People who have lost a leg above the knee need a left leg that lets them walk, sit down, take stairs and kneel without fear of the knee giving way. We want a complete transfemoral prosthetic leg with a microprocessor-controlled hydraulic knee, from the thigh to the foot in its shoe.

We sell about 1,000 a year through prosthetic dealers. The dealer scans the limb, fits a stock roll-on liner (with or without its M10 end thread), sets the leg up and services it with hand tools. His stock and jigs are for the trade's fittings: 34 mm tube, four-hole plates (M6 on a 36 mm square), and 17 mm pyramids held by four M8 set screws.

The leg is worn all day in rain, dust and sweat, but not for bathing. If the supply or the electronics fail, it must warn the wearer and still bear him.

The leg should cost us no more than €3,000 to make. We have turning, milling, grinding, sheet-metal, laminating and powder-printing shops. Subcontractors cast, forge, mould, extrude, stamp, coat, harden and build electronics.

| Need | Target or limit |
|---|---|
| Wearer | up to 150 kg; 1470 N on the forefoot |
| Structure | ISO 10328 at that weight; 50 N m of twist |
| Knee's resistance to bending | 150 N m, straight to 90° |
| Knee bend | at least 120° |
| From free swing to full support | within 0.2 s |
| Use between charges | 40 h |
| Temperature | -10 to 60 °C |
| Mass with socket and liner | at most 5 kg |
| Knee and calf under trousers | 95 mm wide, 125 mm deep |
| Limb's end to knee centre | 230 mm available |
| Knee height from one stocked leg | 440 to 540 mm |
| Alignment at each fitting | 7° every way |
| Force to take the leg off | at most 30 N, one hand |
| Shoe | 295 mm inside, 15 mm heel |

# The design

**What the wearer's weight does**

The worst case for the structure is the whole 1470 N under the ball of the foot, 142 mm ahead of the shin: 1470 × 0.142 = 209 N m. It bends everything from ankle to socket and drives the knee against its extension stop. The worst case for the knee's mechanism is 150 N m of braking.

**Braking 150 N m inside a calf**

| Option | At 150 N m | Verdict |
|---|---|---|
| Rotary vane on the knee axis, 40 mm wide, radius 12 to 25 mm | 150,000 / (520 mm² × 18.5 mm) = 16 MPa | straight vane edges must seal at 156 bar; leakage lets a standing knee sink |
| Linear damper behind the shin, 24 mm bore | 13 to 22 MPa up to 90° | round seals in a honed bore; chosen |

The rod pin sits 18 mm behind and 18 mm above the knee axis. The damper's lower pin is 175 mm below the axis and 12 mm ahead. The lever is 15.0 mm when straight, 25 mm at 45°, 21 mm at 90° and 14 mm at 110°. A relief ball limits the lower chamber to 240 bar: 24 N/mm² × 452.4 mm² = 10.9 kN. That gives 163 N m when straight and 229 N m at 90°. Past 110° the lever shrinks and the knee yields sooner, at 104 N m at 120°. Dead centre lies at 139°, beyond the 135° stop.

The knee has no drive: the hip moves it, and a spring under the piston helps it straighten. One valve for both directions would be cheaper, but it could not block bending while leaving straightening free. So there are two equal rotary valves, and ball checks refill the chambers from a spring-loaded reservoir.

**Turning the valves in time**

Each 6 mm spool turns 115°. At 700°/s that takes 0.16 s. Allowing 0.5 N per millimetre of seal, friction is 18.8 × 0.5 × 3 mm = 0.03 N m, against 0.05 N m rated from a bought 12 mm gearmotor of 150:1. Two opposite windows balance the oil pressure, so it adds no side load. Seal friction and gearing hold the spool without current. If the battery's supply fails, a 0.47 F capacitor parks both valves: 2 × 0.4 A × 0.16 s = 0.13 C, a drop of 0.28 V. The knee then beeps and vibrates.

If the controller dies in swing, the same friction holds the flexion valve open, and no spring shuts it. So the board must gain a second small controller with its own regulator and clock, which listens for the first one's pulse. When that stays away for 0.02 s, it has to drive both motors against their stops for 0.3 s, flexion shut and extension open, and sound the beeper. It isn't in the model yet: there the valves are homed after a reset or watchdog and whenever the leg stands still, which all needs a working controller.

**A knee under 95 mm wide**

The axle carries up to 11 kN, 5.5 kN a side. A deep-groove ball bearing for a 17 mm shaft is 40 mm across and has a static rating just under 5 kN. Drawn-cup needle bearings are 22 mm across and run directly on the hardened 16 mm axle. Over the axle caps the knee is 83 mm wide.

Extension ends on two polyurethane bumpers, then on a cast backstop 33 mm ahead of the axis: 209 / 0.033 = 6.3 kN, or 53 MPa on 40 × 3 mm. Without the metal stop the bumpers, 25.5 mm ahead of the axis, would carry 8.2 kN.

**The frame**

A laminated shell would be light, but every bearing, stop and screw post would need a bonded metal insert, laid up by hand. Milling starts from an 82 × 99 × 258 mm block of 5.7 kg, most of it swarf. An investment casting forms bosses, stops and the electronics bay in one piece. The €3,000 aim decides for it.

**Holding the limb, and setting the leg up**

A suction socket would save much of the lock's 46 mm of height, but needs an airtight fit on a limb that changes through the day. The 230 mm has room for a pin lock. Knee axis to dome, double adapter, lock and liner end add up to 18 + 130 - 6.5 + 46 + 17 = 205 mm. The latch spring gives 3.9 N/mm × 6.5 mm = 25 N at full press.

Standard pyramids at socket, knee and ankle tilt 8° each way. The lock's underside has M6 threads on a 36 mm square for the dealer's four-hole plates, but the pin reaches 9.5 mm below it, so a plate must have a well for the pin, as the supplied one has. An M36 thread in the double adapter sets the toe's direction without disturbing them. The 34 mm tube is supplied 186 mm long and can be cut to 51 mm. Its bending stress is 209,000 / 1792 mm³ = 117 MPa.

**A steel spring foot**

Carbon springs are lighter and softer but cost moulds and lay-up hours; the cost aim decides for steel. One 4.5 mm leaf would see 1470 × 133 / 161 mm³ = 1210 MPa. Thickening it by √2 brings the stress down to that of two leaves, but makes it 41 % stiffer than the pair. Two tapered leaves share the load at 610 MPa. Foam wedges back the sole plate from arch to heel.

**Pieces and processes at 1,000 a year**

| Pieces | Material | Process, and what it asks |
|---|---|---|
| Socket | PA12 | powder-printed to each scan; no mould |
| Frame | aluminium A356 | investment cast, T6, bored; ribs run forward so the core draws rearward |
| Adapter tube, receivers, shin tube, tube clamp | 7075-T6 | turned; lugs milled from a turned ring |
| Knee head, valve block, ankle block | 7075-T6 | milled |
| Cylinder | 7075-T6 | turned; pad and eye milled |
| Pyramids, socket adapter | stainless 420 | turned, milled, toughened; flats run out in R2.6 |
| Axle | 100Cr6 | turned, hardened, ground, chromed |
| Damper sleeve | 42CrMo4 | turned, hardened, ground, bore honed |
| Valve spools and sleeves | stainless 420 | turned, hardened, ground |
| Foot leaves | 42CrMo4 | forged to taper; tension face milled and shot-peened |
| Sole plate | 7075-T6 | laser-cut, rolled |
| Calf cover, bay lid | ASA, PC-ABS | injection moulded, with draft |
| Foot shell and its sole | polyurethane foam | two-plate moulds; open below, as no core would draw through the ankle |

The adapter tube, receivers, shin tube and clamp would weigh 2.8 times as much in steel, so the mass limit keeps them in 7075. It also makes the axle and the damper's pins hollow. Bearings, wrapped bushes, seals, gearmotors, battery, sensors, liner and standard screws are bought.

**Leads**

Board and battery lie in the cast bay under a gasketed lid, and split grommets close its windows. The damper swings about 8°, so its motor leads have slack. Motor, coil and load-sensor leads part at four sealed plugs inside the open back. The load sensor sits in the ankle receiver's neck, where no clamp squeezes it, and its lead runs up the tube.

**Putting it together**

1. Bond the tube clamp into the frame. Fit battery, board and lid from the rear, then stops and bearings.
2. Build the damper aside and fill it under vacuum. Pin it to the knee head, and fit both with axle and lower pin.
3. Cut and clamp the tube, join the plugs and screw on the calf cover.
4. Build the foot, cement the shell's sole and set the ankle screws.
5. Bed the socket in epoxy on its lock, join it by the double adapter and align.

For service the cover's four screws open the back, and tube and damper come out with their leads once the plugs are parted.

**Check against the brief**

| Target | Verdict |
|---|---|
| 150 kg, ISO 10328 | to be tested |
| 50 N m twist | to be tested; estimates are 90 N m at the adapter, 62 N m at the tube, if closing each clamp takes a quarter of its screw's pull |
| 150 N m to 90° | missed: the relief pressure allows at least 163 N m, but the frame's thin rear edge doesn't bear that load safely, as below |
| 120° bend | met: 135° |
| 0.2 s | 0.16 s at the motor's rated speed; to be tested in cold oil |
| 40 h | 5.55 Wh / 0.1 W = 55 h, but the logic's 3.3 V × 30 mA alone makes 0.1 W if it never sleeps; the mean power with the valve motors is to be worked out and tested |
| Warning and support after a failure | supply: to be tested; controller: missed until the board has the second controller; with it, 0.02 s until that steps in + 0.16 s to turn the valves = 0.18 s at the motors' rated speed, to be tested |
| -10 to 60 °C, rain | to be tested; needs a thin damper oil |
| 5 kg | estimate 3.7 kg; to be weighed |
| 95 × 125 mm | met: 83 × 110 mm |
| 230 mm | met: 206 mm with the twist thread backed off one turn |
| 440 to 540 mm | met: 420 to 555 mm |
| 7° alignment | met: 8° |
| 30 N release | 25 N from the spring; friction with the pin loaded is to be tested |
| Shoe | met: foot 281 mm long, heel about 15 mm up |
| €3,000 | not costed; served by cast frame, steel leaves, printed socket, one pyramid for knee and ankle, and small bought gearmotors |

A weak spot that I accept:
- The forefoot is about twice as stiff as a carbon one.
One that stays open: the leaves reach 730 MPa with the load at the toe end, so their fatigue margin rests on peening and the milled face. That margin must be worked out before release, and the leaves thickened if it falls short.

One that I don't accept: the frame's rear edge under the knee bosses is estimated at 160 MPa at 150 N m, comes near yield without the bearing inserts' bond, and drops the wearer if it breaks. Before release the casting must be thickened there until it carries the damper's relief load without the bond and with a margin for fatigue. How far it must grow inward and rearward has to be worked out from the stresses in the whole casting, as the bay's lid goes in from the rear with under 3 mm to spare on each side. The model still has the thin edge.

design.py (build123d, millimetres) builds the pieces and their assembly, and ends with product, the parts list, where each made piece names the folder of its shop programs. Its other words: bodies: what moves as one, the first standing still; joins: how the copies of a body hold; joints: a tree, each at 0 in the pose drawn; stops: copies that meet at the end of a range; loops: pins that close a linkage; springs: their two ends; cables: drawn only; order: each copy with the way it comes from, and how far; show: about six seconds of the product at work; stands: false if it is held, hung or bolted down; mounted: what a wall, door or bench holds; carries: the load of its use; yearly: how many are made in a year; spec: the ratings, loads, sizes and flows of such a product; aside: pushed off its place meanwhile; drives: what moves each axis. Part 1 of 4:

FILE: design.py
"""Left above-knee prosthesis: socket with pin lock, microprocessor hydraulic knee, sensor tube, spring foot.

x is the wearer's left, -y is forward, z is up; the shin tube stands on the z axis.
"""
import functools
import math
from typing import NamedTuple

from build123d import *


UP, DOWN, BACK, FORWARD, LATERAL, MEDIAL = (0, 0, 1), (0, 0, -1), (0, 1, 0), (0, -1, 0), (1, 0, 0), (-1, 0, 0)
SIDES = (-1, 1)
DRILL_POINT = 140


def sin(angle):
    return math.sin(math.radians(angle))


def cos(angle):
    return math.cos(math.radians(angle))


def tan(angle):
    return math.tan(math.radians(angle))


class Bore(NamedTuple):
    """A hole from its mouth: kind is drill, flat, ream or tap; sink is a 90 degree lead-in's diameter."""
    at: tuple
    way: tuple
    d: float
    depth: float
    kind: str = "drill"
    sink: float = 0
    fine: float = 0
    tip: float = DRILL_POINT

    @property
    def pitch(self):
        return self.fine or PITCH[self.d]

    @property
    def drill(self):
        """Diameter and depth of the drilled hole."""
        if self.kind == "tap":
            return round(self.d - self.pitch, 2), self.depth + 2 * self.pitch
        if self.kind == "ream":
            return round(self.d - 0.2, 1), self.depth + 0.7
        return self.d, self.depth

    def seat(self, out=0):
        """Where a screw's head bears, so far out from the mouth."""
        return Location(Plane(Vector(self.at) - Vector(self.way) * out, z_dir=-Vector(self.way)))


# ---- Standard parts: coarse pitch; head diameter, head height and key of each screw
PITCH = {1.6: 0.35, 2: 0.4, 3: 0.5, 4: 0.7, 5: 0.8, 6: 1, 8: 1.25, 10: 1.5}
CAP_HEAD = {1.6: (3, 1.6, 1.5), 3: (5.5, 3, 2.5), 5: (8.5, 5, 4), 8: (13, 8, 6)}
BUTTON_HEAD = {3: (5.7, 1.65, 2), 4: (7.6, 2.2, 2.5), 8: (14, 4.4, 5)}
SUNK_HEAD = {3: (6.7, 1.85, 2), 5: (11.2, 3.1, 3), 6: (13.4, 3.7, 4), 8: (17.9, 4.95, 5)}
SET_KEY = {2: 0.9, 4: 2, 8: 4}
NUT_FLATS, NUT_HEX, NUT_H = 8, 4.7, 6.2  # M5 lock nut

# ---- Axes and stance
KNEE_Y, KNEE_Z = 0, 495
DOME_Y = -6  # the knee's pyramid stands ahead of its axis
KNEE_RANGE = 135
KNEE_BENT = 16
ALIGN = 8  # each pyramid tilts this far each way
KNEE_ROLL = -7  # the adapter leans toward the other leg
SOCKET_PITCH, SOCKET_ROLL = 2, 4
CRANK_Y, CRANK_Z = 18, 18  # rod pin from the knee axis; its dead centre lies 4 degrees past the flexion stop
PIVOT_Y, PIVOT_Z = -12, 320  # lower damper pin

# ---- Standard prosthetic pyramid and four-screw receiver; heights count from the dome's centre
DOME_R, DOME_D, DOME_FOOT = 25, 37, 13.5
POST_D, POST_FOOT, POST_TOP = 21, 21.6, 32.7
PYRAMID_FLATS, UNDERCUT, PYRAMID_ROOT = 17, 14, 2.6
PYRAMID_SEAT = 12
RECESS_IN, RECESS_OUT, RECESS_DEEP = 18, 31, 3  # leaves the skirt a ring to stand on
SPIGOT_D, SPIGOT_L, SPIGOT_PLAY = 15, 7, 0.08
BOLT_L, BOLT_SEAT, BOLT_WELL = 16, 13, 14  # a central M8 of class 12.9, at 40 N m, draws the skirt down with 27 kN
CLOCK_D, CLOCK_SEAT, CLOCK_L, CLOCK_OUT = 4, 3.98, 12, 12
SPIGOT_THREAD = Bore((0, 0, PYRAMID_SEAT - SPIGOT_L), UP, 8, 12, "tap", 8.6)
CLOCK_HOLE = Bore((0, -CLOCK_OUT, PYRAMID_SEAT + RECESS_DEEP), UP, CLOCK_D + 0.1, CLOCK_L / 2 - RECESS_DEEP + 0.8, "flat")
RIM_H = 17.5
POCKET, POCKET_R, POCKET_TOP = 27, 4.5, 35.5
GRIP_H, GRIP_D = 28.7, 8  # where the M8 set screws meet the flats
GRIP_LENGTHS = {"Socket": (16, 16, 12, 14), "Knee": (12, 16, 18, 16), "Ankle": (14, 14, 14, 14)}  # picked after alignment, to end at the receiver's skin
GRIP_R = PYRAMID_FLATS / 2 - (POST_TOP - GRIP_H) * tan(UNDERCUT)
GRIP_REACH = 19
GRIP_HOLES = [Bore(((GRIP_R + GRIP_REACH * cos(UNDERCUT)) * cos(a), (GRIP_R + GRIP_REACH * cos(UNDERCUT)) * sin(a), GRIP_H - GRIP_REACH * sin(UNDERCUT)),
                   (-cos(UNDERCUT) * cos(a), -cos(UNDERCUT) * sin(a), sin(UNDERCUT)), GRIP_D, 17, "tap") for a in (0, 90, 180, 270)]

# ---- Slanted double adapter: a receiver that turns on M36 x 1.5 in a clamped 30 mm tube
RECEIVER_D, RECEIVER_TOP = 46, 39
TWIST_D, TWIST_PITCH, TWIST_TOP = 36, 1.5, 52  # cut to the close fit 4H/4h, as the clamp has to shut its play
TWIST_NECK, TWIST_COVE, TWIST_BORE = 33.8, 1.5, 16  # the whole leg's moment passes under the thread: a round relief on a thick wall
ADAPTER_L = 130  # between the two domes' centres
ADAPTER_FOOT, FLARE_D, FLARE_TOP = 39.5, 43, 54
WAIST_D, WAIST_FOOT, WAIST_BORE = 30, 68, 23
CROWN_D = 44
LUG_H, LUG_HALF, LUG_RING_D, LUG_ROOT = 11.5, 8, 60, 12
PINCH_OUT, PINCH_L = 24.5, 16  # both pinch screws take 7 N m
SLIT, SAW_D, SAW_OUT, ADAPTER_SAW = 1.5, 44, 35.5, 49
SLIT_END = Bore((0, -FLARE_D / 2, 61), BACK, 5, 11)  # the adapter's slit ends in a round hole

# ---- Pin lock; heights count from its underside
LOCK_W, LOCK_R = 52, 8
PLATE_T, PLATE_HOLES = 7, 36  # standard four-hole plate, M6 on a 36 mm square
ADAPTER_WELL, PIN_WELL, PIN_WELL_TOP, SKIRT_RELIEF = 26, 10, 17.5, 1.5
PLATE_POCKET_OUT, PLATE_POCKET_L, PLATE_POCKET_W, PLATE_POCKET_DEEP = 20.5, 20, 7, 4.5
FLANGE_D, FLANGE_Z, LOCK_BOSS_D = 68, 26, 22
SOCKET_Z, SOCKET_END, SPACER_D, SOCKET_BOLT_L = 31, 12, 10, 25  # four M5 pass the socket's end in spacers, so that no preload rests on plastic
SOCKET_BED = 0.2  # the sintered end is bedded on flange, spacers and dish in epoxy, which takes up what its thickness strays
LOCK_POCKET_Y, LOCK_POCKET_L, LOCK_POCKET_W, LOCK_POCKET_DEEP = 17, 26, 14, 24
TOP_POCKET_X, TOP_POCKET_L, TOP_POCKET_W, TOP_POCKET_DEEP = 17.5, 24, 12, 9
LATCH_Z, LATCH_BORE, LATCH_END, LATCH_TRAVEL = 11.5, 16, 18, 3
BLADE_T, BLADE_HOLE, BLADE_L, BLADE_R = 1.6, 11, 17, 1
KEYWAY_W, KEYWAY_FLOOR = 5.3, 4.4
LATCH_SPRING = dict(wire=0.8, outer=6.5, active_coils=5, free_length=14, fitted_length=10.5)  # the pin comes free at 20 N
CARTRIDGE_THREAD, CARTRIDGE_IN, CARTRIDGE_OUT, CARTRIDGE_D, CARTRIDGE_FLATS = 18, 7, 16, 17, 15
STEM_D, STEM_OUT = 10, 52
BUTTON_D, BUTTON_L = 11, 20
GUIDE_X, GUIDE_Z, GUIDE_SUNK, GUIDE_L = 10.5, 14, 5, 16
PIN_D, PIN_ROOT, PIN_PITCH, PIN_TEETH, PIN_WAY = 8.8, 5.4, 4, 5, 9
FIRST_TOOTH = LATCH_Z - BLADE_T / 2 - 0.2 - (PIN_TEETH - 1) * PIN_PITCH  # the last tooth clicks just before the liner is home
PIN_COLLAR_D, PIN_COLLAR_H, PIN_FLATS = 13, 3, 11
DISH_D, DISH_Z, DISH_T, DISH_FLAT, DISH_SLOPE, DISH_PLAY = 64, 40, 6, 40, 10, 0.3
HOLLOW_D, HOLLOW_L, HOLLOW_HEAD_D, HOLLOW_HEAD_H, HOLLOW_SLOT, HOLLOW_SLOT_DEEP, FUNNEL_D = 16, 9, 24, 4.5, 3, 1.5, 19
DISH_WELL = HOLLOW_HEAD_D + 0.5
LINER_CAP_Z, LINER_CAP_H, LINER_HUB_D, UMBRELLA_D, UMBRELLA_T = DISH_Z + DISH_T, 10, 16, 44, 3
LINER_THREAD = Bore((0, 0, 0), UP, 10, LINER_CAP_H, "tap", 10.4)  # standard M10 liner thread
BLADE_X = PIN_ROOT / 2 + 0.1 - BLADE_HOLE / 2
CORNERS = [(a * PLATE_HOLES / 2, b * PLATE_HOLES / 2) for a in SIDES for b in SIDES]
PLATE_BORES = [Bore((x, y, DOME_FOOT), DOWN, 6.6, PLATE_T + 1, sink=SUNK_HEAD[6][0]) for x, y in CORNERS]
LOCK_BASE_HOLES = [Bore((x, y, 0), UP, 6, 11, "tap", 6.6) for x, y in CORNERS]
SOCKET_TAPS = [Bore((x, y, SOCKET_Z), DOWN, 5, 10.5, "tap", 5.4) for x, y in CORNERS]
DISH_SUNK = 2.3  # the bolts' heads lie under the dish's slope
DISH_BORES = [Bore((x, y, LINER_CAP_Z + 3.5), DOWN, 5.5, DISH_T + 2, sink=SUNK_HEAD[5][0] + 2 * DISH_SUNK) for x, y in CORNERS]
HOLLOW_THREAD = Bore((0, 0, DISH_Z), DOWN, HOLLOW_D, HOLLOW_L, "tap", HOLLOW_D + 0.6, 1, 180)
LOCK_WELL = Bore((0, 1 - LOCK_POCKET_Y, 0), UP, 12, LOCK_POCKET_DEEP, "flat")
GUIDE_HOLES = [Bore((s * GUIDE_X, GUIDE_SUNK - LOCK_W / 2, GUIDE_Z), BACK, 5, 16.5, "tap") for s in SIDES]
GUIDE_WELLS = [Bore((s * GUIDE_X, -LOCK_W / 2, GUIDE_Z), BACK, 9, GUIDE_SUNK, "flat") for s in SIDES]
LATCH_HOLES = [Bore((-LOCK_W / 2, 0, LATCH_Z), LATERAL, LATCH_BORE, LOCK_W / 2 + LATCH_END, "flat"),
               Bore((-LOCK_W / 2, 0, LATCH_Z), LATERAL, CARTRIDGE_THREAD, CARTRIDGE_IN + 1.5, "tap", 18.4, 1)]
BUTTON_THREAD = Bore((0, 0, 0), UP, 6, 12, "tap", 6.6)
BLADE_BORE = Bore((BLADE_T, 0, BLADE_X), MEDIAL, BLADE_HOLE, 2 * BLADE_T)

# ---- Socket and liner, from one wearer's scan: height, shift to the side, half width, half depth, slant of the section, share of a floor's lift, thinning of the wall
SOCKET_WALL = 4  # at the end and the brim; it is thinner between them, where the whole leg's moment makes 7 MPa
SOCKET_R = DISH_D / 2 + DISH_PLAY + SOCKET_WALL
SOCKET_ROWS = [(SOCKET_Z, 0, SOCKET_R, SOCKET_R, 0, 1, 0), (48, -1, 44, 46, 0, 0.66, 0.7), (70, -3, 49, 55, 0, 0.32, 1), (100, -3, 53, 62, 3, 0.08, 1), (140, -4, 57, 68, 9, 0, 1),
               (172, -5.5, 61, 72, 16, 0, 1), (193, -6.5, 65, 75, 20, 0, 0.8), (206, -9, 72, 81, 22, 0, 0)]
SOCKET_LIFT = LINER_CAP_Z + (SOCKET_R - SOCKET_WALL - DISH_WELL / 2) * tan(DISH_SLOPE) - SOCKET_Z
SOCKET_HOLES = [Bore((x, y, SOCKET_Z), UP, SPACER_D + 0.1, SOCKET_END + 1) for x, y in CORNERS]
LINER_WALL, LINER_END = 2, 17

# ---- Knee head, about the knee axis
HEAD_HALF, HEAD_TOP, HEAD_FRONT = 20, 30, -25
HUB_R, NOSE_TIP, NOSE_H, NOSE_ROOT, HEAD_FILLET = 15, -34.5, 4, 15, 5.5
HEEL_FACE, HEEL_L, HEEL_T = KNEE_RANGE - 180, 41, 5  # the face that ends flexion: its normal, its length, and the tail's tip
FORK_HALF, FORK_Y, FORK_BACK, HUB_SLOT_TOP = 10.25, 7.5, 21, 8.5
HEAD_PANEL, HEAD_PANEL_DEEP = [(-22, 10, 3.2), (-14, 10, 3.2), (-8, 17, 8), (2, 17, 3.2), (2, 24, 3.2), (-22, 24, 3.2)], 9
AXLE_D, AXLE_BORE, AXLE_HALF = 16, 11.5, 39.4
ROD_PIN_D, ROD_PIN_BORE, ROD_PIN_L, PIVOT_PIN_D, PIVOT_PIN_BORE, PIVOT_PIN_L, JOURNAL_PLAY = 12, 6, 35, 10, 5, 45, 0.02  # both pins are ground to f7 for their wrapped bushes
ROD_PIN_SEAT = ROD_PIN_D - 2 * JOURNAL_PLAY  # the rod pin is pressed into both cheeks, and lies between two circlips
CLIP_GROOVE_D, CLIP_GROOVE_W, CLIP_T, CLIP_BORE, CLIP_X = 12.5, 1.1, 1, 9.1, ROD_PIN_L / 2 + 0.05  # DIN 472 for a bore of 12
MAGNET_IN, MAGNET_OUT, MAGNET_T = 20, 26, 3
POINT_L = 6
CRANK_R = math.hypot(CRANK_Y, CRANK_Z)
HEEL = Plane((0, HUB_R * cos(HEEL_FACE), HUB_R * sin(HEEL_FACE)), MEDIAL, (0, cos(HEEL_FACE), sin(HEEL_FACE)))
HEAD_BORES = [Bore((HEAD_HALF, 0, 0), MEDIAL, AXLE_D, 2 * HEAD_HALF + 1, "ream", AXLE_D + 1),
              Bore((HEAD_HALF, CRANK_Y, CRANK_Z), MEDIAL, ROD_PIN_SEAT, 2 * HEAD_HALF + 1, "ream", ROD_PIN_D + 0.6)]
HEAD_WELL = Bore((0, DOME_Y, HUB_SLOT_TOP), UP, BOLT_WELL - 0.5, HEAD_TOP - BOLT_SEAT - HUB_SLOT_TOP, "flat")
AXLE_LOCK = Bore(tuple(HEEL.from_local_coords((15, 0, 0))), tuple(-HEEL.z_dir), 4, 10, "tap")

SHIN_ROWS = [  # z, half width, half width in front, front, side crease, rear corner, back, fullness of the front
    (264, 21.5, 21.5, -21.5, -2, 2, 21.5, 0.55), (272, 23, 23, -24, -1, 4, 25, 0.56), (294, 27, 26, -30, 2, 12, 34, 0.62),
    (320, 31, 30, -36, 6, 22, 43, 0.72), (350, 36, 31, -42, 18, 32, 51.5, 0.84), (368, 39, 32, -45, 21, 39, 55.5, 0.87),
    (392, 40, 34, -47, 6, 48, 58, 0.87), (410, 40, 34, -49, -7, 42, 54, 0.86), (428, 40, 34, -50, -18, 30, 42, 0.83),
    (445, 40, 35, -51, -25, 19, 31, 0.80), (470, 41, 36, -51, -28, 13, 25, 0.76), (498, 41, 36, -47, -24, 20, 32, 0.74),
    (510, 40, 36, -43, -22, 20, 32, 0.72), (518, 38, 35, -37, -19, 17, 29, 0.70), (522, 33, 31, -26, -15, 11, 23, 0.68)]
KNEECAP_FOOT, KNEECAP_W, KNEECAP_R, KNEECAP_PROUD, KNEECAP_DROP = 454, 50, 16, 1.2, 6
FRAME_FOOT, FRAME_TOP, FRAME_CROWN = SHIN_ROWS[0][0], SHIN_ROWS[-1][0], 498
WALL, SEAM, SEAM_R = 2.6, 0.5, 6
RING_TOP, SADDLE_TOP, SADDLE_D, SADDLE_HOLE = 288, 308, 47, 26  # the tube's seat is a closed ring up to the saddle
CHEEK_X, CHEEK_ROOT, CHEEK_SLANT = 23.5, 4, 13  # above it the side walls begin twice as thick
COVER_TOP, COVER_NOTCH_Z, COVER_NOTCH_HALF, COVER_NOTCH_R = 423, 381, 27, 10  # the notch clears the adapter in kneeling
SLOT_HALF, SLOT_FRONT, SLOT_R = 21.5, -30, 6
KNEE_BOSS_X, KNEE_BOSS_D, INSERT_D, INSERT_FLANGE, INSERT_END = 27, 33, 27, 30, 40.4
NEEDLE_D, NEEDLE_L, NEEDLE_X, WASHER_D, WASHER_T, END_PLAY = 22, 18, 22.4, 30, 1.5, 0.15  # HK 1618-RS and its thrust washer
NEEDLE_SEAT = NEEDLE_D - 0.03  # R6, the seat of a drawn cup in light metal
INSERT_SET = 0.4  # glue behind each shoulder: both inserts are bonded on one mandrel, which lines them up and sets the end play
CAP_T, CAP_STUB = 1.2, 0.7
PIVOT_BOSS_X, PIVOT_BOSS_D, PLUG_D, PLUG_END = 13.6, 18, 12, 28.5
BUMPER_X, BUMPER_Y, BUMPER_W, BUMPER_H, BUMPER_T, BUMPER_R = 10.3, -25.5, 19, 10, 5, 2
SHELF_Z, SHELF_Y, SHELF_T, SHELF_HAUNCH, SHELF_COVE, RIB_COVE = KNEE_Z - BUMPER_T, -20, 4, 8, 6, 3
BACKSTOP_Y, BACKSTOP_GAP = -31.5, 0.8  # the head's nose meets metal once the bumpers are squeezed by an eighth
STOP_FOOT, STOP_H, STOP_T, STOP_PLATE_H, STOP_PLATE_T, STOP_RIB_X, STOP_RIB = 453, 24, 5, 32, 4, 14, 3
STOP_Y, STOP_SCREWS = KNEE_Y - HUB_R - STOP_T - STOP_PLATE_T, (468, 481)
SENSOR_X, SENSOR_Z, SENSOR_LUG, SENSOR_REACH = 25.4, 469, 2.5, 26
BOARD_Y, BOARD_Z, BOARD_W, BOARD_H, BOARD_T, BOARD_R = -35, 389, 42, 68, 1.6, 4
BOARD_TAPER = (6, 9)  # its lower corners are cut back, across and up, where the shin narrows
BOARD_HOLES = [(0, -29), (-16, 29), (16, 29)]
BATTERY_Z, BATTERY_BACK, BATTERY_W, BATTERY_H, BATTERY_T = 442.5, -30, 53, 35, 8.5  # the pack at its largest, with its protection board
BAY_PLAY, BAY_WALL, GASKET_T, GASKET_GAP = 0.6, 2.6, 1.5, 1  # board and battery lie in a cast bay under a gasketed lid
LID_T, LID_EAR, LID_SCREWS = 2, 6.5, [(s * x, z) for x, z in ((26, 392), (31.5, BATTERY_Z)) for s in SIDES]
DUCT_X, DUCT_Z, DUCT_W, DUCT_L, DUCT_DEEP, DUCT_WALL = 17.3, 396, 6, 74, 6, 1.5  # the lid's room for plugs and leads
LEAD_D, GROMMET_W, GROMMET_L, GROMMET_R, GROMMET_DEEP, GROMMET_LIP, GROMMET_SQUEEZE = 1.8, 4, 10, 1, 2.5, 0.8, 0.1  # each window passes its lead's plug
VENT_AT, VENT_HOLE, VENT_D, VENT_T = (DUCT_X, BOARD_Z + 2 - BATTERY_Z), 4, 8, 0.3  # the beeper's port
SHAKER_Y, SHAKER_Z, SHAKER_D, SHAKER_L, CRADLE_W = -40.8, 409, 8.8, 25, 16  # the vibration motor is bonded into a cradle on the front wall
PAD_W, PAD_H, PAD_T, PAD_R, PAD_GAP = 38, 30, 3, 2, 2.1
COVER_SCREWS = [(s * x, y, z) for x, y, z in ((25, 18, PIVOT_Z), (33.5, 45, 392)) for s in SIDES]  # seats
COVER_PILOT, COVER_GRIP, COVER_CORNER = 5.4, 6, 17
COIL_Y, COIL_Z, COIL_SLANT, COIL_D, COIL_T = 49.6, 360, 12.5, 28, 2
CLAMP_D, CLAMP_CUT, CLAMP_WEB, CLAMP_SAW, LUG_SLOT = 39, 279, 4, 268, 25
COLLAR_D = CLAMP_D - 0.1
TUBE_D, TUBE_PLAY, TUBE_WALL, TUBE_FOOT, TUBE_TOP = 34, 0.06, 2.5, 179, 305  # standard 34 mm prosthetic tube
TUBE_SUPPLIED = 186  # it is cut to the wearer, down to 51: that puts the knee 420 to 555 above the floor
CLAMP_SEAT = Bore((0, 0, FRAME_FOOT), UP, CLAMP_D, TUBE_TOP - FRAME_FOOT, "flat")
PINCH_WAY = Bore((20, PINCH_OUT, FRAME_FOOT + LUG_H / 2), MEDIAL, 9.5, 15, "flat")
STOP_HOLES = [Bore((0, STOP_Y, z), FORWARD, 3, 7, "tap") for z in STOP_SCREWS]
SENSOR_HOLE = Bore((SENSOR_X, STOP_Y, SENSOR_Z), FORWARD, 3, 8.5, "tap")
BOARD_POSTS = [Bore((x, BOARD_Y, BOARD_Z + v), FORWARD, 3, 5.2, "tap") for x, v in BOARD_HOLES]
LID_HOLES = [Bore((x, BATTERY_BACK, z), FORWARD, 3, 4.8, "tap") for x, z in LID_SCREWS]
COVER_HOLES = [Bore(at, FORWARD, 3, 7, "tap") for at in COVER_SCREWS]
INSERT_BORE = Bore((42, KNEE_Y, KNEE_Z), MEDIAL, INSERT_D, 83.5, "flat")  # bored through both bosses at once, in the same holding as the lower pin's
PLUG_WELLS = [Bore((s * (PLUG_END + 4), PIVOT_Y, PIVOT_Z), (-s, 0, 0), PLUG_D + 0.5, 4.5, "flat") for s in SIDES]
PLUG_HOLES = [well._replace(d=PLUG_D, depth=10.5, kind="tap", fine=0.75) for well in PLUG_WELLS]
PIVOT_BORE = PLUG_WELLS[1]._replace(d=PIVOT_PIN_D, depth=2 * PLUG_END, kind="ream")  # reamed through both bosses at once

# ---- Damper; z runs from the lower pin up the rod, y to the rear
BORE_D, ROD_D, BARREL_D, BARREL_TOP = 24, 10, 34, 121
FOOT_EYE_R, FOOT_EYE_HALF, FOOT_EYE_ROOT, WELL_FOOT, WELL_OUT, WELL_FLOOR = 9, 13, 5.5, 11, 32, 13
PAD_HALF, PAD_Y, PAD_FOOT, PAD_TOP, BLOCK_TOP = 21.5, 17, 29, 67, 67
SLEEVE_D, SLEEVE_PLAY, SLEEVE_WAIST, SLEEVE_FOOT, SLEEVE_TOP = 28, 0.06, 26.6, 46, 106
GLAND_THREAD, GLAND_THREAD_FOOT, GLAND_TOP = 30, 113.5, 125
PISTON_H, PISTON_BOSS_D, PISTON_BOSS_H, ROD_L, ROD_STUB, EYE_L, EYE_R, EYE_HALF = 12, 17, 6, 68, 10, 24, 10, 10
EYE_SHANK, ROD_NECK, ROD_NECK_L, ROD_COVE = 12, 4.7, 2, 0.6
ROD_THREAD, PISTON_SEAL, ROD_SEAL, BACK_UP_T, BACK_UP_W = 6, 5.5, GLAND_TOP - 7.6, 1.2, 1.7
BUSH_WALL, BUSH_PRESS, BUSH_L, GUIDE_BUSH_L, WIPER_D, WIPER_H = 1, 0.04, 12, 8, 16, 3
SQUEEZE, SLIDING_SQUEEZE = 0.2, 0.15  # of an O-ring's cord; all are NBR, 90 Shore A
SLEEVE_SEAL, GLAND_SEAL = SLEEVE_FOOT + 2.1, SLEEVE_TOP + 1.9
BARREL_BACK_UP_T, BARREL_BACK_UP_W = 1, 0.8  # a back-up ring lies above each of these two O-rings, within the barrel's plain bore
FLEXION_PORT, EXTENSION_PORT, PORT_D = 43, 54, 3
SLEEVE_NECK = (EXTENSION_PORT - 2.5, SLEEVE_TOP - 1.8)
SLEEVE_PORT_Z, SLEEVE_RELIEF = SLEEVE_TOP - 2.9, 0.4
VALVE_X, VALVE_Y = 8.5, 32
VALVE_D, VALVE_PLAY, VALVE_L, VALVE_WAIST, VALVE_NECK = 10, 0.03, 20.5, 8.4, (-17, -10.5)  # a valve's heights count from the block's top
VALVE_SEALS = [z + s * 1.9 for s, z in zip(SIDES, VALVE_NECK)]  # an O-ring on each side of a sleeve's waist
VALVE_UNDERCUT, VALVE_RAMP = 10.5, 0.9  # the bore is widened round the waist, which takes the lower ring past the port untouched
WINDOW_D, WINDOW_Z, NOTCH_W, NOTCH_DEEP, NOTCH_ANGLE = 2.2, -15.4, 0.4, 0.6, 50
SPOOL_D, SPOOL_SEAL, SPOOL_DRAIN, SPOOL_SCREW_Z, SPOOL_SCREW_L, SECTOR_DEEP = 6, -9.2, -12, -2.2, 3, 3.6
SPOOL_PLAY = 0.01  # each spool is ground to its bore: with more, the knee sinks through a shut valve
SHAFT_D, SHAFT_FLAT, SHAFT_L = 3, 2.5, 10  # the D shaft of an N20 gearmotor
COLLAR_L, TANG_W, TANG_H, TANG_PLAY = 6.2, 2, 1.8, 0.25  # the spool's tang floats in the slot of a collar on that shaft, which may stand 0.12 off its axis
VALVE_TURN = 115
BLOCK_HALF, BLOCK_BACK, BLOCK_FOOT, BLOCK_CORNER, EAR_T = 15.5, 47, 2, 6, 5
CHECK_D, CHECK_DEEP, SEAT_D, BALL_D, BALL_LIFT, CHECK_SUNK, GALLERY_Y = 6.5, 10, 4, 5, 2, 0.8, 36
RELIEF_BALL, RELIEF_D, RELIEF_DEEP, RELIEF_LIFT, RELIEF_DRAIN_Y = 3, 4, 17.6, 0.5, 30.5  # the depth counts from the ball's middle
RELIEF_MOUTH, RELIEF_MOUTH_DEEP = 5, 7  # the oil's way round a relief spring's closed end
EXTENSION_DRAIN = 5  # the extension valve drains past both sides of the lower relief's spring
LOWER_SEAT, UPPER_SEAT, UPPER_RELIEF = 1.2, 2, 62.5  # with equal springs the lower chamber is relieved at 240 bar, the upper at 86
TANK_D, TANK_Y, TANK_ROOF, TANK_THREAD, FLOAT_H, FLOAT_TOP, SPRING_WELL = 24, 32, 36, 26, 9, 31.6, 18  # room for the oil from -10 to 95 C, and for 1 ml lost
TANK_CAP_H, TANK_CAP_FLOOR, TANK_LEAD_IN = 8, 0.5, 15
MOTOR_PLATE_T, MOTOR_PLATE_FRONT, MOTOR_SCREWS, MOTOR_WEB, MOTOR_L = 6, 23, 9, 2.1, 28
HOOD_W, HOOD_DEEP, HOOD_H, HOOD_WALL, HOOD_NOTCH_W, HOOD_NOTCH_H = 28.2, 13.2, 29, 1.2, 5, 2.6
PROBE_D, PROBE_L, PROBE_Y = 3, 8, 36  # the thermistor's tip lies on the valve block, over the oil's gallery
CRANK_AT = Vector(0, KNEE_Y + CRANK_Y * cos(KNEE_BENT) + CRANK_Z * sin(KNEE_BENT), KNEE_Z - CRANK_Y * sin(KNEE_BENT) + CRANK_Z * cos(KNEE_BENT))
DAMPER_WAY = CRANK_AT - Vector(0, PIVOT_Y, PIVOT_Z)
DAMPER_L = DAMPER_WAY.length
DAMPER_LONGEST = math.hypot(KNEE_Y + CRANK_Y - PIVOT_Y, KNEE_Z + CRANK_Z - PIVOT_Z)
DAMPER_SHORTEST = math.hypot(KNEE_Y - PIVOT_Y, KNEE_Z - PIVOT_Z) - CRANK_R
PISTON_Z = DAMPER_L - EYE_L - ROD_L - PISTON_H
OIL_SHARE = (ROD_D / TANK_D) ** 2  # the reservoir's travel for each millimetre of the rod's
FLOAT_Z = round(FLOAT_TOP - FLOAT_H - (DAMPER_LONGEST - DAMPER_L) * OIL_SHARE, 1)
FLOAT_WELL, FLOAT_SEAL = 7.2, 5.5
EXTENSION_SPRING = dict(wire=2, outer=23, active_coils=11, free_length=115, fitted_length=round(PISTON_Z - WELL_FLOOR, 2))
TANK_SPRING = dict(wire=1.6, outer=17.5, active_coils=5, free_length=39, fitted_length=round(FLOAT_Z + FLOAT_WELL - BLOCK_FOOT - TANK_CAP_FLOOR, 1))
BALL_Y = PAD_Y + CHECK_DEEP + (CHECK_D - SEAT_D) / 2 / tan(DRILL_POINT / 2) - math.sqrt(BALL_D ** 2 - SEAT_D ** 2) / 2
CHECK_SPRING = dict(wire=0.35, outer=4.8, active_coils=4, free_length=9, fitted_length=8.3)  # the oil passes between its coils, which stay open in the cold
RELIEF_SPRING = dict(wire=0.7, outer=3.8, active_coils=14, free_length=21.3, fitted_length=16.7)
PORTS = [(-VALVE_X, FLEXION_PORT), (VALVE_X, EXTENSION_PORT)]
RELIEFS = [(VALVE_X, FLEXION_PORT), (0, UPPER_RELIEF)]
RELIEF_SEATS = [Bore((x, PAD_Y, z), FORWARD, d, 10) for (x, z), d in zip(RELIEFS, (LOWER_SEAT, UPPER_SEAT))]
RELIEF_BALLS = [(seat.at[0], PAD_Y + math.sqrt(RELIEF_BALL ** 2 - seat.d ** 2) / 2, seat.at[2]) for seat in RELIEF_SEATS]
CHECKS = [(0, FLEXION_PORT), (0, EXTENSION_PORT)]
BLOCK_SCREWS = [(s * (PAD_HALF - 3), z) for s in SIDES for z in (35, 59)]
FOOT_EYE_BORE = Bore((FOOT_EYE_HALF, 0, 0), MEDIAL, PIVOT_PIN_D + 2 * BUSH_WALL, 2 * FOOT_EYE_HALF + 0.5, "ream", 12.8)
ROD_EYE_BORE = Bore((EYE_HALF, 0, 0), MEDIAL, ROD_PIN_D + 2 * BUSH_WALL, 2 * EYE_HALF + 1, "ream", 14.6)
ROD_EYE_THREAD = Bore((0, 0, -EYE_L), UP, ROD_THREAD, 11.5, "tap", ROD_THREAD + 0.2)
PISTON_THREAD = Bore((0, 0, PISTON_H), DOWN, ROD_THREAD, 12, "tap", ROD_THREAD + 0.2)
CYLINDER_PORTS = [*(Bore((x, PAD_Y, z), FORWARD, d, 11) for places, d in ((PORTS, PORT_D), (CHECKS, SEAT_D)) for x, z in places),
                  *(Bore((x, PAD_Y, z), FORWARD, 5, CHECK_SUNK, "flat") for x, z in CHECKS), *RELIEF_SEATS]
CYLINDER_TAPS = [Bore((x, PAD_Y, z), FORWARD, 3, 8, "tap", 3.4) for x, z in BLOCK_SCREWS]
SLEEVE_PORTS = [Bore((SLEEVE_WAIST / 2 * cos(a), SLEEVE_WAIST / 2 * sin(a), SLEEVE_PORT_Z), (-cos(a), -sin(a), 0), 2, 2.5) for a in (0, 90, 180, 270)]
GLAND_KEYS = [Bore((s * 12, 0, GLAND_TOP), DOWN, 3, 3) for s in SIDES]
TANK_VENTS = [Bore((s * 3.3, 0, -1.5), UP, 2.5, 6) for s in SIDES]
PLUG_KEYS = [Bore((s * 3, 0, PLUG_END), DOWN, 2.5, 2) for s in SIDES]
BLOCK_FACE_HOLES = [*(Bore((x, PAD_Y, z), BACK, d, 0.75, "flat") for places, d in ((PORTS, 6.2), (RELIEFS, RELIEF_MOUTH + 2), (CHECKS, CHECK_D + 2)) for x, z in places),
                    *(Bore((x, PAD_Y, z), BACK, RELIEF_MOUTH, RELIEF_MOUTH_DEEP) for x, z in RELIEFS),
                    *(Bore((x, PAD_Y, z), BACK, CHECK_D, CHECK_DEEP) for x, z in CHECKS), *(Bore((x, PAD_Y, z), BACK, SEAT_D, GALLERY_Y - PAD_Y) for x, z in CHECKS),
                    Bore((VALVE_X, PAD_Y, EXTENSION_PORT), BACK, PORT_D, VALVE_Y - PAD_Y), *(Bore((x, PAD_Y, z), BACK, RELIEF_D, y + RELIEF_DEEP - PAD_Y, "flat") for x, y, z in RELIEF_BALLS),
                    *(Bore((x, PAD_Y, z), BACK, 3.4, EAR_T + 1) for x, z in BLOCK_SCREWS)]
FLEXION_FEED = Bore((-VALVE_X, PAD_Y - 0.25, FLEXION_PORT - 1), (0, cos(45), sin(45)), 2.5, 17)
VALVE_BORES = [Bore((x, VALVE_Y, BLOCK_TOP), DOWN, VALVE_D, VALVE_L, "flat", VALVE_D + 0.6) for x, _ in PORTS]
GALLERY = Bore((0, GALLERY_Y, TANK_ROOF), UP, 5, EXTENSION_PORT + 2 - TANK_ROOF, tip=118)
RELIEF_DRAIN = Bore((0, RELIEF_DRAIN_Y, TANK_ROOF), UP, PORT_D, UPPER_RELIEF - TANK_ROOF - 1, tip=118)
FILL_WELL = Bore((0, BLOCK_BACK, 48.5), FORWARD, 9, 3, "flat")
FILL_HOLE = Bore(tuple(FILL_WELL.seat(-FILL_WELL.depth).position), FORWARD, 4, 6.5, "tap", 4.4)
MOTOR_PLATE_TAPS = [Bore((s * 6, 43, BLOCK_TOP), DOWN, 3, 9, "tap", 3.4) for s in SIDES]
BLOCK_TOP_HOLES = [*(Bore((x, VALVE_Y, BLOCK_TOP - VALVE_L), DOWN, d, BLOCK_TOP - VALVE_L - TANK_ROOF + 0.3) for (x, _), d in zip(PORTS, (PORT_D, EXTENSION_DRAIN))), *MOTOR_PLATE_TAPS]
WINDOWS = Bore((0, -VALVE_D / 2, WINDOW_Z), BACK, WINDOW_D, VALVE_D)
SPOOL_OUTLET = Bore((0, 0, -VALVE_L), UP, PORT_D, VALVE_L + SPOOL_DRAIN + 0.6)
SPOOL_CROSS_HOLES = [WINDOWS, Bore((0, -SPOOL_D / 2, SPOOL_DRAIN), BACK, 0.8, SPOOL_D / 2)]
COLLAR_TAP = Bore((0, SPOOL_D / 2, SPOOL_SCREW_Z), FORWARD, 2, 2.6, "tap")
TANK_BORE = Bore((0, TANK_Y, BLOCK_FOOT), UP, TANK_D, TANK_ROOF - BLOCK_FOOT, "flat")
TANK_MOUTH = Bore((0, TANK_Y, BLOCK_FOOT), UP, TANK_THREAD, 8.5, "tap", TANK_THREAD + 0.4, 1)
TANK_CONE = (TANK_MOUTH.drill[0] - TANK_D) / 2 / tan(TANK_LEAD_IN)  # the length of the lead-in from the tap's hole to the bore, which closes the piston's seal
MOTOR_WELLS = [Bore((x, VALVE_Y + s * MOTOR_SCREWS / 2, 0), UP, 3.3, MOTOR_PLATE_T - MOTOR_WEB, "flat") for x, _ in PORTS for s in SIDES]
MOTOR_PLATE_HOLES = [*MOTOR_WELLS, *(Bore(well.at, UP, 1.8, MOTOR_PLATE_T + 1) for well in MOTOR_WELLS),
                     *(Bore((x, VALVE_Y, 0), UP, 4, MOTOR_PLATE_T + 1, "ream") for x, _ in PORTS),
                     *(Bore((*hole.at[:2], 0), UP, 3.4, MOTOR_PLATE_T + 1) for hole in MOTOR_PLATE_TAPS), Bore((0, PROBE_Y, 0), UP, PROBE_D + 0.1, MOTOR_PLATE_T + 1)]

# ---- Board connectors: poles, place on the board (across to the medial side, up) and turn
HEADERS = {"battery": (3, 16.5, 17, 270), "angle": (4, -16.5, 17, 90), "coil": (2, 16.5, -23.5, 270), "load": (5, -16.5, -23.5, 90),
           "flexion": (7, 16.5, -11, 270), "extension": (6, -16.5, -11, 90)}
HEADER_H, SHAKER_HEADER = 6.3, (-11.5, 6)  # the vibration motor's header is on the underside
WINDOWS_AT = [(-across, BOARD_Z + up - BATTERY_Z) for name, (_, across, up, _) in HEADERS.items() if name != "battery"]
BEEPER_AT, BEEPER_ROOM, BEEPER_SUNK = (-14.4, 0.5), 11, 0.9  # the lid is thinned over the beeper

# ---- Sealed in-line plugs on the frame's side walls, in reach through its open back: damper, tube and cover come and go with their leads
INLINE_W, INLINE_T, INLINE_L = 9, 7, 26
INLINE_X = SHIN_ROWS[8][1] - WALL - INLINE_T / 2
INLINE = {name: (s * INLINE_X, y, z) for pair, y, z in ((("flexion", "extension"), -10, 428), (("coil", "load"), -2, 414)) for s, name in zip(SIDES, pair)}

ANKLE_Z = 134  # centre of the foot's dome
ANKLE_D, TUBE_RING_D, TUBE_RING_H = 44, 35, 3
ANKLE_SHOULDER = TUBE_FOOT - TUBE_RING_H - ANKLE_Z
ANKLE_SPIGOT, ANKLE_ROOT, ANKLE_BORE, ANKLE_MOUTH = 43, 2, 18, 26
GAUGE_Z, GAUGE_L, GAUGE_BORE = 171, 8, 8  # the gauges lie in the receiver's neck, under the tube, where no clamp reaches; water drains through their ring
BLOCK_W, BLOCK_EDGE, BLOCK_REAR, BLOCK_TOE = 34, 3, 23, -15
KEEL_W, KEEL_SEAT_W, KEEL_T, KEEL_TOE_T = 50, 36, 4.5, 2.3  # the category for wearers of 125 to 150 kg; for lighter ones the leaves are ground thinner
KEEL_R, KEEL_SLOPE, KEEL_BEND, KEEL_TAPER, KEEL_RISE, KEEL_STOCK = 90, 25, -138, 98, 142, 1.2
SHIM_T, SHIM_FRONT, HELPER_TIP = 1, 95, -150  # a soft shim and a rubber pad keep the two leaves from fretting on each other
LEAF_PAD_W, LEAF_PAD_L, LEAF_PAD_T, LEAF_PAD_R, LEAF_PAD_Y = 42, 10, 3, 3, -144
SOLE_T, SOLE_R, SOLE_SLOPE, SOLE_BEND, SOLE_RISE, SOLE_Z = 4, 200, 7, KEEL_BEND, 160, 5.5
SPRING_TOE, BALL_OF_FOOT = -168, -142
SOLE_WIDTHS = [(0, 25), (60, 22), (110, 22), (SOLE_RISE, 20)]  # along the slope, half width
SPRING_CORNER, TOE_SPLIT, TOE_SPLIT_L = 8, 6, 15
TOE_SCREW_X, TOE_SCREW_Y, TOE_SCREW_L, KEEL_BOLT_X, KEEL_BOLT_AT, KEEL_BOLT_L = 12, -160, 14, 10, 132, 25
WEDGE_FRONT, WEDGE_BACK, WEDGE_W = -84, 41, 20  # two layers side by side, from under the arch to the heel
KEEL_Z, LEAF_PITCH, LEAF_PACK = SOLE_Z + SOLE_T, KEEL_T + SHIM_T, 2 * KEEL_T + SHIM_T
KEEL_ARC = math.radians(KEEL_SLOPE) * KEEL_R
KEEL_RAMP = Plane((0, KEEL_BEND + KEEL_R * sin(KEEL_SLOPE), KEEL_Z + KEEL_R * (1 - cos(KEEL_SLOPE))), LATERAL, (0, -sin(KEEL_SLOPE), cos(KEEL_SLOPE)))
SOLE_RAMP = Plane((0, SOLE_BEND + (SOLE_R + SOLE_T) * sin(SOLE_SLOPE), SOLE_Z + (SOLE_R + SOLE_T) * (1 - cos(SOLE_SLOPE))), LATERAL, (0, -sin(SOLE_SLOPE), cos(SOLE_SLOPE)))
HELPER = Pos(KEEL_RAMP.z_dir * LEAF_PITCH)
SOLE_HOLES = [Bore((s * TOE_SCREW_X, TOE_SCREW_Y, SOLE_Z), UP, 5.5, SOLE_T + 1, sink=SUNK_HEAD[5][0]) for s in SIDES]
KEEL_TOE_HOLES = [Bore((s * TOE_SCREW_X, TOE_SCREW_Y, KEEL_Z), UP, 5.5, KEEL_TOE_T + 1) for s in SIDES]
KEEL_BOLT_HOLES = [Bore(tuple(KEEL_RAMP.from_local_coords((s * KEEL_BOLT_X, KEEL_BOLT_AT, 0))), tuple(KEEL_RAMP.z_dir), 8.5, KEEL_T + 1) for s in SIDES]
ANKLE_TAPS = [Bore(tuple(hole.seat(-LEAF_PACK).position), hole.way, 8, 17, "tap", 8.6) for hole in KEEL_BOLT_HOLES]
ANKLE_TOP = ANKLE_Z + PYRAMID_SEAT
ANKLE_WELL = Bore((0, 0, 70), UP, BOLT_WELL, ANKLE_TOP - BOLT_SEAT - 70, "flat")
ANKLE_PANEL, ANKLE_PANEL_DEEP = [(-2, 131, 4.5), (17, 131, 4.5), (17, 105, 4.5), (-2, 105, 4.5)], 7
ANKLE_SLOT_Z, ANKLE_SLOT_L, ANKLE_SLOT_W, ANKLE_SLOT_DEEP = 120, 32, 14, 13.5  # a pocket in the block's back
FOOT_ROWS = [  # sections that fan from the toes round the heel to the rim: instep y, z; sole y, z; medial, lateral and ridge x; widest line; fullness above, below
    (-190, 15, -190, 6, -24, 34, -5, 0.5, 0.6, 0.7), (-176, 23, -176, 2, -36, 45, -12, 0.45, 0.66, 0.8), (-156, 30, -155, 0, -43, 50, -16, 0.42, 0.66, 0.85),
    (-135, 37, -132, 0, -45, 51, -16, 0.4, 0.63, 0.85), (-110, 48, -100, 2, -40, 46, -13, 0.38, 0.58, 0.85), (-85, 60, -62, 7, -35, 42, -9, 0.38, 0.59, 0.85),
    (-66, 71, -22, 11, -34, 39, -5, 0.38, 0.61, 0.83), (-54, 78, 15, 14, -35, 37, -2, 0.36, 0.64, 0.78), (-48, 82, 46, 17, -35, 35, -1, 0.33, 0.66, 0.70),
    (-45, 85, 62, 36, -35, 34, 0, 0.34, 0.66, 0.64), (-42, 88, 60, 64, -32, 32, 0, 0.44, 0.57, 0.56), (-40, 92, 51, 94, -31, 31, 0, 0.5, 0.58, 0.56)]
TOES = [  # root x, y, z; tip x, y, z; radius
    (-31, -140, 15, -10, -219, 13, 13), (-1, -150, 17, 12, -218, 9.5, 9), (12, -145, 16, 25, -210, 8.5, 8),
    (25, -140, 15, 36, -198, 8.5, 8), (38, -132, 13, 44, -183, 8.5, 7.5)]
SHELL_RIM = 5
SHELL_PLAY, SHELL_TOE_ROOF, SHELL_HEEL_ROOF, SHELL_ROOF_R, SHELL_DRAFT = 0.5, 20, 72, 3.5, 1  # the shell is solid round a hollow that fits the springs

# ---- Where the modules stand
KNEE = Pos(0, KNEE_Y, KNEE_Z)
HEAD = KNEE * Rot(-KNEE_BENT, 0, 0)

KNEE_DOME = HEAD * Pos(0, DOME_Y, HEAD_TOP - PYRAMID_SEAT)
ADAPTER = KNEE_DOME * Rot(0, KNEE_ROLL, 0)
ADAPTER_CROWN = Pos(0, 0, ADAPTER_L) * Rot(180, 0, 0)
LOCK = ADAPTER * Pos(0, 0, ADAPTER_L) * Rot(SOCKET_PITCH, SOCKET_ROLL, 0) * Pos(0, 0, PLATE_T - DOME_FOOT)
SOCKET_DOME = LOCK * Pos(0, 0, DOME_FOOT - PLATE_T) * Rot(180, 0, 0)
LATCH = LOCK * Pos(0, 0, LATCH_Z) * Rot(0, 90, 0)
DAMPER = Location(Plane((0, PIVOT_Y, PIVOT_Z), LATERAL, DAMPER_WAY))
BOARD = Location(Plane((0, BOARD_Y, BOARD_Z), MEDIAL, BACK))
SHAKER_PLUG = BOARD * Pos(*SHAKER_HEADER) * Rot(0, 180, 90)
BATTERY = Location(Plane((0, BATTERY_BACK, BATTERY_Z), LATERAL, FORWARD))
STOP = Location(Plane((0, STOP_Y, STOP_FOOT), MEDIAL, BACK))
COIL = Location(Plane((0, COIL_Y, COIL_Z), LATERAL, (0, -cos(COIL_SLANT), sin(COIL_SLANT))))
ANKLE = Pos(0, 0, ANKLE_Z)
OUTWARD = [Rot(0, 90 * s, 0) for s in SIDES]
CROWN_HOLES = [hole._replace(at=(hole.at[0], -hole.at[1], ADAPTER_L - hole.at[2]), way=(hole.way[0], -hole.way[1], -hole.way[2])) for hole in GRIP_HOLES]


# ================================================================ Shared features

def outline(*corners, plane=Plane.XZ):
    """A closed sketch through corners (u, v) or (u, v, fillet radius)."""
    with BuildSketch(plane) as sketch:
        with BuildLine():
            Polyline(*(corner[:2] for corner in corners), close=True)
        make_face()
        for u, v, radius in (corner for corner in corners if len(corner) == 3):
            fillet(sketch.vertices().sort_by_distance((u, v, 0))[0], radius)
    return sketch.sketch


def band(inner, outer, foot, top):
    """The section of a plain ring, from two diameters and two heights."""
    return outline((inner / 2, foot), (outer / 2, foot), (outer / 2, top), (inner / 2, top))


def groove(d, z, cord, squeeze=SQUEEZE, inside=False, back_up=0):
    """The section of an O-ring's groove in a face of diameter d, with room for a back-up ring on each side."""
    deep, half = 2 * cord * (1 - squeeze), 0.7 * cord + back_up
    root, over = (d + deep, d - 1) if inside else (d - deep, d + 1)
    return band(min(root, over), max(root, over), z - half, z + half)


def holes(*bores):
    """What the tools take out for each Bore."""
    cuts = []
    for bore in bores:
        r, (core, deep) = bore.d / 2, bore.drill
        mouth = [(bore.sink / 2, 0), (r, r - bore.sink / 2)] if bore.sink else [(r, 0)]
        step = [(core / 2, -bore.depth), (core / 2, -deep)] if core < bore.d else []
        point = 0 if bore.kind == "flat" else core / 2 / tan(bore.tip / 2)
        with BuildPart() as cut:
            revolve(outline((0, 0), *mouth, (r, -bore.depth), *step, (0, -deep - point)))
        cuts.append(cut.solid().moved(bore.seat()))
    return cuts


def eased(rows, count):
    """Rows at even steps, on curves that pass through the given rows and never overshoot them."""
    steps = [max(abs(v - u) for u, v in zip(a, b)) for a, b in zip(rows, rows[1:])]
    rates = [[(v - u) / h for u, v in zip(a, b)] for a, b, h in zip(rows, rows[1:], steps)]
    slopes = [rates[0], *([2 * p * q / (p + q) if p * q > 0 else 0 for p, q in zip(a, b)] for a, b in zip(rates, rates[1:])), rates[-1]]
    out = []
    for i in range(count):
        s, k = i * sum(steps) / (count - 1), 0
        while k < len(steps) - 1 and s > steps[k]:
            s, k = s - steps[k], k + 1
        t, h = s / steps[k], steps[k]
        out.append([(1 + 2 * t) * (1 - t) ** 2 * a + t * (1 - t) ** 2 * h * p + t * t * (3 - 2 * t) * b + t * t * (t - 1) * h * q
                    for a, b, p, q in zip(rows[k], rows[k + 1], slopes[k], slopes[k + 1])])
    return out


def pyramid(foot):
    """Skirt, dome and the post with its four undercut flats, which run into the dome in a wide radius."""
    with BuildPart() as part:
        Sphere(DOME_R)
        revolve(band(0, DOME_D, foot, POST_FOOT), mode=Mode.INTERSECT)
        revolve(outline((0, POST_FOOT - 1), (POST_D / 2, POST_FOOT - 1), (POST_D / 2, POST_TOP - 0.5), (POST_D / 2 - 0.5, POST_TOP), (0, POST_TOP)))
        neck, over = (PYRAMID_FLATS / 2 + rise * tan(UNDERCUT) for rise in (POST_FOOT - POST_TOP, 1))
        for angle in (0, 90, 180, 270):
            flat = outline((neck, POST_FOOT, PYRAMID_ROOT), (POST_D, POST_FOOT), (POST_D, POST_TOP + 1), (over, POST_TOP + 1)).rotate(Axis.Z, angle)
            extrude(flat, POST_D, both=True, mode=Mode.SUBTRACT)
    return part.part


def pyramid_seat(y, top, side):
    """The holes under a bolted pyramid: for its spigot, its bolt and the dowel that clocks it."""
    return [Bore((0, y, top), DOWN, SPIGOT_D, SPIGOT_L + 0.5, "flat", SPIGOT_D + 1.2), Bore((0, y, top), DOWN, 8.5, BOLT_SEAT + 1),
            Bore((0, y + side * CLOCK_OUT, top), DOWN, CLOCK_SEAT, CLOCK_L / 2, "ream", CLOCK_D + 0.6)]


def receiver_room():
    """The dome's seat and the pyramid's pocket."""
    with BuildPart() as part:
        Sphere(DOME_R, rotation=(0, 0, 45))
        with BuildSketch():
            RectangleRounded(POCKET, POCKET, POCKET_R)
        extrude(amount=POCKET_TOP)
    return part.part


def pinch_lug(collar, foot, side):
    """The lug of a split clamp: what is left of a turned ring between two flats, whose long roots lead the screw's pull into the collar."""
    with BuildPart() as part:
        revolve(outline((19, foot), (LUG_RING_D / 2, foot, 3), (LUG_RING_D / 2, foot + LUG_H, 3), (19, foot + LUG_H)))
        with BuildSketch(Plane.XY.offset(foot - 1)) as plan:
            Circle(collar / 2)
            with Locations((0, side * LUG_RING_D / 2)):
                Rectangle(2 * LUG_HALF, LUG_RING_D)
            fillet([plan.vertices().sort_by_distance((s * LUG_HALF, side * collar / 2, 0))[0] for s in SIDES], LUG_ROOT)
        extrude(amount=LUG_H + 2, mode=Mode.INTERSECT)
    return part.part


def pinch_holes(foot, side):
    """Spot face, clearance hole and thread of a clamp's M5 screw."""
    y, z = side * PINCH_OUT, foot + LUG_H / 2
    return [Bore((LUG_HALF + 6, y, z), MEDIAL, 9, 6.2, "flat"), Bore((LUG_HALF - 0.2, y, z), MEDIAL, 5.5, LUG_HALF - 0.2), Bore((0, y, z), MEDIAL, 5, LUG_HALF + 2, "tap")]


def saw_cut(z, side):
    """The slit that a disc saw leaves in a clamp."""
    with BuildPart() as part:
        with Locations((0, side * SAW_OUT, z)):
            Cylinder(SAW_D / 2, SLIT, rotation=(0, 90, 0))
    return part.part


# ================================================================ Socket and liner

@functools.cache
def limb(inset=0, lift=0, past=0):
    """The socket's outer form, or a form so far inside it with the guide dish's cone for its floor."""
    rows = [(z + lift * share, *(half - max(inset - thinning, 0) for half in (a, b)), x, slant) for z, x, a, b, slant, share, thinning in SOCKET_ROWS]
    rows[-1] = (rows[-1][0] + past, rows[-1][1] + past / 2, rows[-1][2] + past / 2, *rows[-1][3:])
    z0, r0 = rows[0][:2]
    with BuildPart() as part:
        for z, a, b, x, slant in eased(rows, 20):
            with BuildSketch(Plane((x, 0, z), (cos(slant), 0, sin(slant)), (-sin(slant), 0, cos(slant)))):
                Ellipse(a, b)
        loft()
        if inset:
            floor = z0 - (r0 - DISH_WELL / 2) * tan(DISH_SLOPE)
            revolve(outline((0, floor), (DISH_WELL / 2, floor), (r0, z0), (0, z0)))
    return part.part


def dish_underside(rim, under=0):
    """From the lock's boss up a cone to the flat ring that the spacers stand under."""
    return [(LOCK_BOSS_D / 2 + DISH_PLAY, DISH_Z - under), (DISH_FLAT / 2, SOCKET_Z + SOCKET_END - under), (rim, SOCKET_Z + SOCKET_END - under)]


def make_socket():
    boss, rim = LOCK_BOSS_D / 2 + DISH_PLAY, DISH_D / 2 + DISH_PLAY
    with BuildPart() as part:
        add(limb())
        add(limb(SOCKET_WALL, SOCKET_LIFT, 2), mode=Mode.SUBTRACT)
        fillet(part.faces().filter_by(GeomType.PLANE).sort_by(Axis.Z)[-1].edges(), 1.2)
        revolve(outline((0, SOCKET_Z), (boss, SOCKET_Z), *dish_underside(rim + 0.1, SOCKET_BED), (rim + 0.1, LINER_CAP_Z + 8), (0, LINER_CAP_Z + 8)), mode=Mode.SUBTRACT)
        add(holes(*SOCKET_HOLES), mode=Mode.SUBTRACT)
    return part.part


def liner_forms():
    """The liner's outside, which lies on socket and dish all over, and the limb's room in it."""
    return limb(SOCKET_WALL, SOCKET_LIFT, 2), limb(SOCKET_WALL + LINER_WALL, SOCKET_LIFT + LINER_END, 3)


def umbrella():
    """The liner cap's section: a hub under a flat brim, which anchors it in the silicone and spreads the end load."""
    brim = LINER_CAP_H - UMBRELLA_T
    return outline((0, 0), (LINER_HUB_D / 2, 0), (LINER_HUB_D / 2, brim, 2), (UMBRELLA_D / 2, brim, 0.5), (UMBRELLA_D / 2, LINER_CAP_H, 1), (0, LINER_CAP_H))


def make_liner():
    outside, room = liner_forms()
    with BuildPart() as part:
        add(outside)
        add(room, mode=Mode.SUBTRACT)
        revolve(Pos(0, 0, LINER_CAP_Z) * umbrella(), mode=Mode.SUBTRACT)
    return part.part


def make_liner_cap():
    with BuildPart() as part:
        revolve(umbrella())
        add(holes(LINER_THREAD), mode=Mode.SUBTRACT)
    return part.part


def make_lock_pin():
    """Ratchet teeth: the cones push the latch aside, the flat backs hang on its blade."""
    top, collar = LINER_CAP_Z, LINER_CAP_Z - PIN_COLLAR_H
    teeth = [(r, FIRST_TOOTH + k * PIN_PITCH + rise) for k in range(PIN_TEETH)
             for r, rise in ((PIN_D / 2, 0), (PIN_ROOT / 2, 0), (PIN_ROOT / 2, BLADE_T + 0.3), (PIN_D / 2, PIN_PITCH - 0.5))]
    with BuildPart() as part:
        revolve(outline((0, FIRST_TOOTH - 4), (2, FIRST_TOOTH - 4), (PIN_D / 2, FIRST_TOOTH - 0.5), *teeth, (PIN_D / 2, collar), (PIN_COLLAR_D / 2 - 1.2, collar),
                        (PIN_COLLAR_D / 2, collar + 1.2), (PIN_COLLAR_D / 2, top), (4, top), (4, top + 2.3), (5, top + 2.3), (5, top + 8.5), (4, top + 9.5), (0, top + 9.5)))
        with Locations(*((0, s * (PIN_FLATS / 2 + 2), top - PIN_COLLAR_H / 2) for s in SIDES)):
            Box(PIN_COLLAR_D, 4, PIN_COLLAR_H, mode=Mode.SUBTRACT)
    return part.part


# ================================================================ Pin lock

def dish_blank():
    rim, seat = LINER_CAP_Z + (DISH_D - DISH_WELL) / 2 * tan(DISH_SLOPE), LINER_CAP_Z - HOLLOW_HEAD_H
    with BuildPart() as part:
        revolve(outline((HOLLOW_D / 2 + 0.25, DISH_Z), *dish_underside(DISH_D / 2), (DISH_D / 2, rim), (DISH_WELL / 2, LINER_CAP_Z), (DISH_WELL / 2, seat), (HOLLOW_D / 2 + 0.25, seat)))
    return part.part


def make_guide_dish():
    """Leads the pin to the lock, carries the liner's end, and is the washer plate of the socket's four bolts."""
    with BuildPart() as part:
        add(dish_blank())
        add(holes(*DISH_BORES), mode=Mode.SUBTRACT)
    return part.part


def make_hollow_screw():
    with BuildPart() as part:
        revolve(outline((PIN_WAY / 2, -HOLLOW_L), (HOLLOW_D / 2 - 0.7, -HOLLOW_L), (HOLLOW_D / 2, 0.7 - HOLLOW_L), (HOLLOW_D / 2, -2), (HOLLOW_D / 2 - 0.7, -2),
                        (HOLLOW_D / 2 - 0.7, 0), (HOLLOW_HEAD_D / 2, 0),
                        (HOLLOW_HEAD_D / 2, HOLLOW_HEAD_H - 0.4), (HOLLOW_HEAD_D / 2 - 0.4, HOLLOW_HEAD_H), (FUNNEL_D / 2, HOLLOW_HEAD_H),
                        (PIN_WAY / 2, HOLLOW_HEAD_H - (FUNNEL_D - PIN_WAY) / 2)))
        with Locations((0, 0, HOLLOW_HEAD_H)):
            Box(2 * HOLLOW_HEAD_D, HOLLOW_SLOT, 2 * HOLLOW_SLOT_DEEP, mode=Mode.SUBTRACT)
    return part.part


def lock_blank():
    """The lock body as turned: the flange under the socket, and a boss with the threaded pin entry."""
    with BuildPart() as part:
        revolve(outline((PIN_WAY / 2, 0), (FLANGE_D / 2, 0), (FLANGE_D / 2, SOCKET_Z), (LOCK_BOSS_D / 2, SOCKET_Z), (LOCK_BOSS_D / 2, DISH_Z - 0.5),
                        (LOCK_BOSS_D / 2 - 0.5, DISH_Z), (PIN_WAY / 2, DISH_Z)))
        add(holes(HOLLOW_THREAD), mode=Mode.SUBTRACT)
    return part.part


def lock_pocket():
    with BuildSketch() as sketch:
        with Locations((0, LOCK_POCKET_Y)):
            SlotOverall(LOCK_POCKET_L, LOCK_POCKET_W)
    return sketch.sketch


def top_pockets():
    """They lighten the lock body over the latch."""
    with BuildSketch(Plane.XY.offset(SOCKET_Z)) as sketch:
        with PolarLocations(TOP_POCKET_X, 2):
            SlotOverall(TOP_POCKET_L, TOP_POCKET_W, rotation=90)
    return sketch.sketch
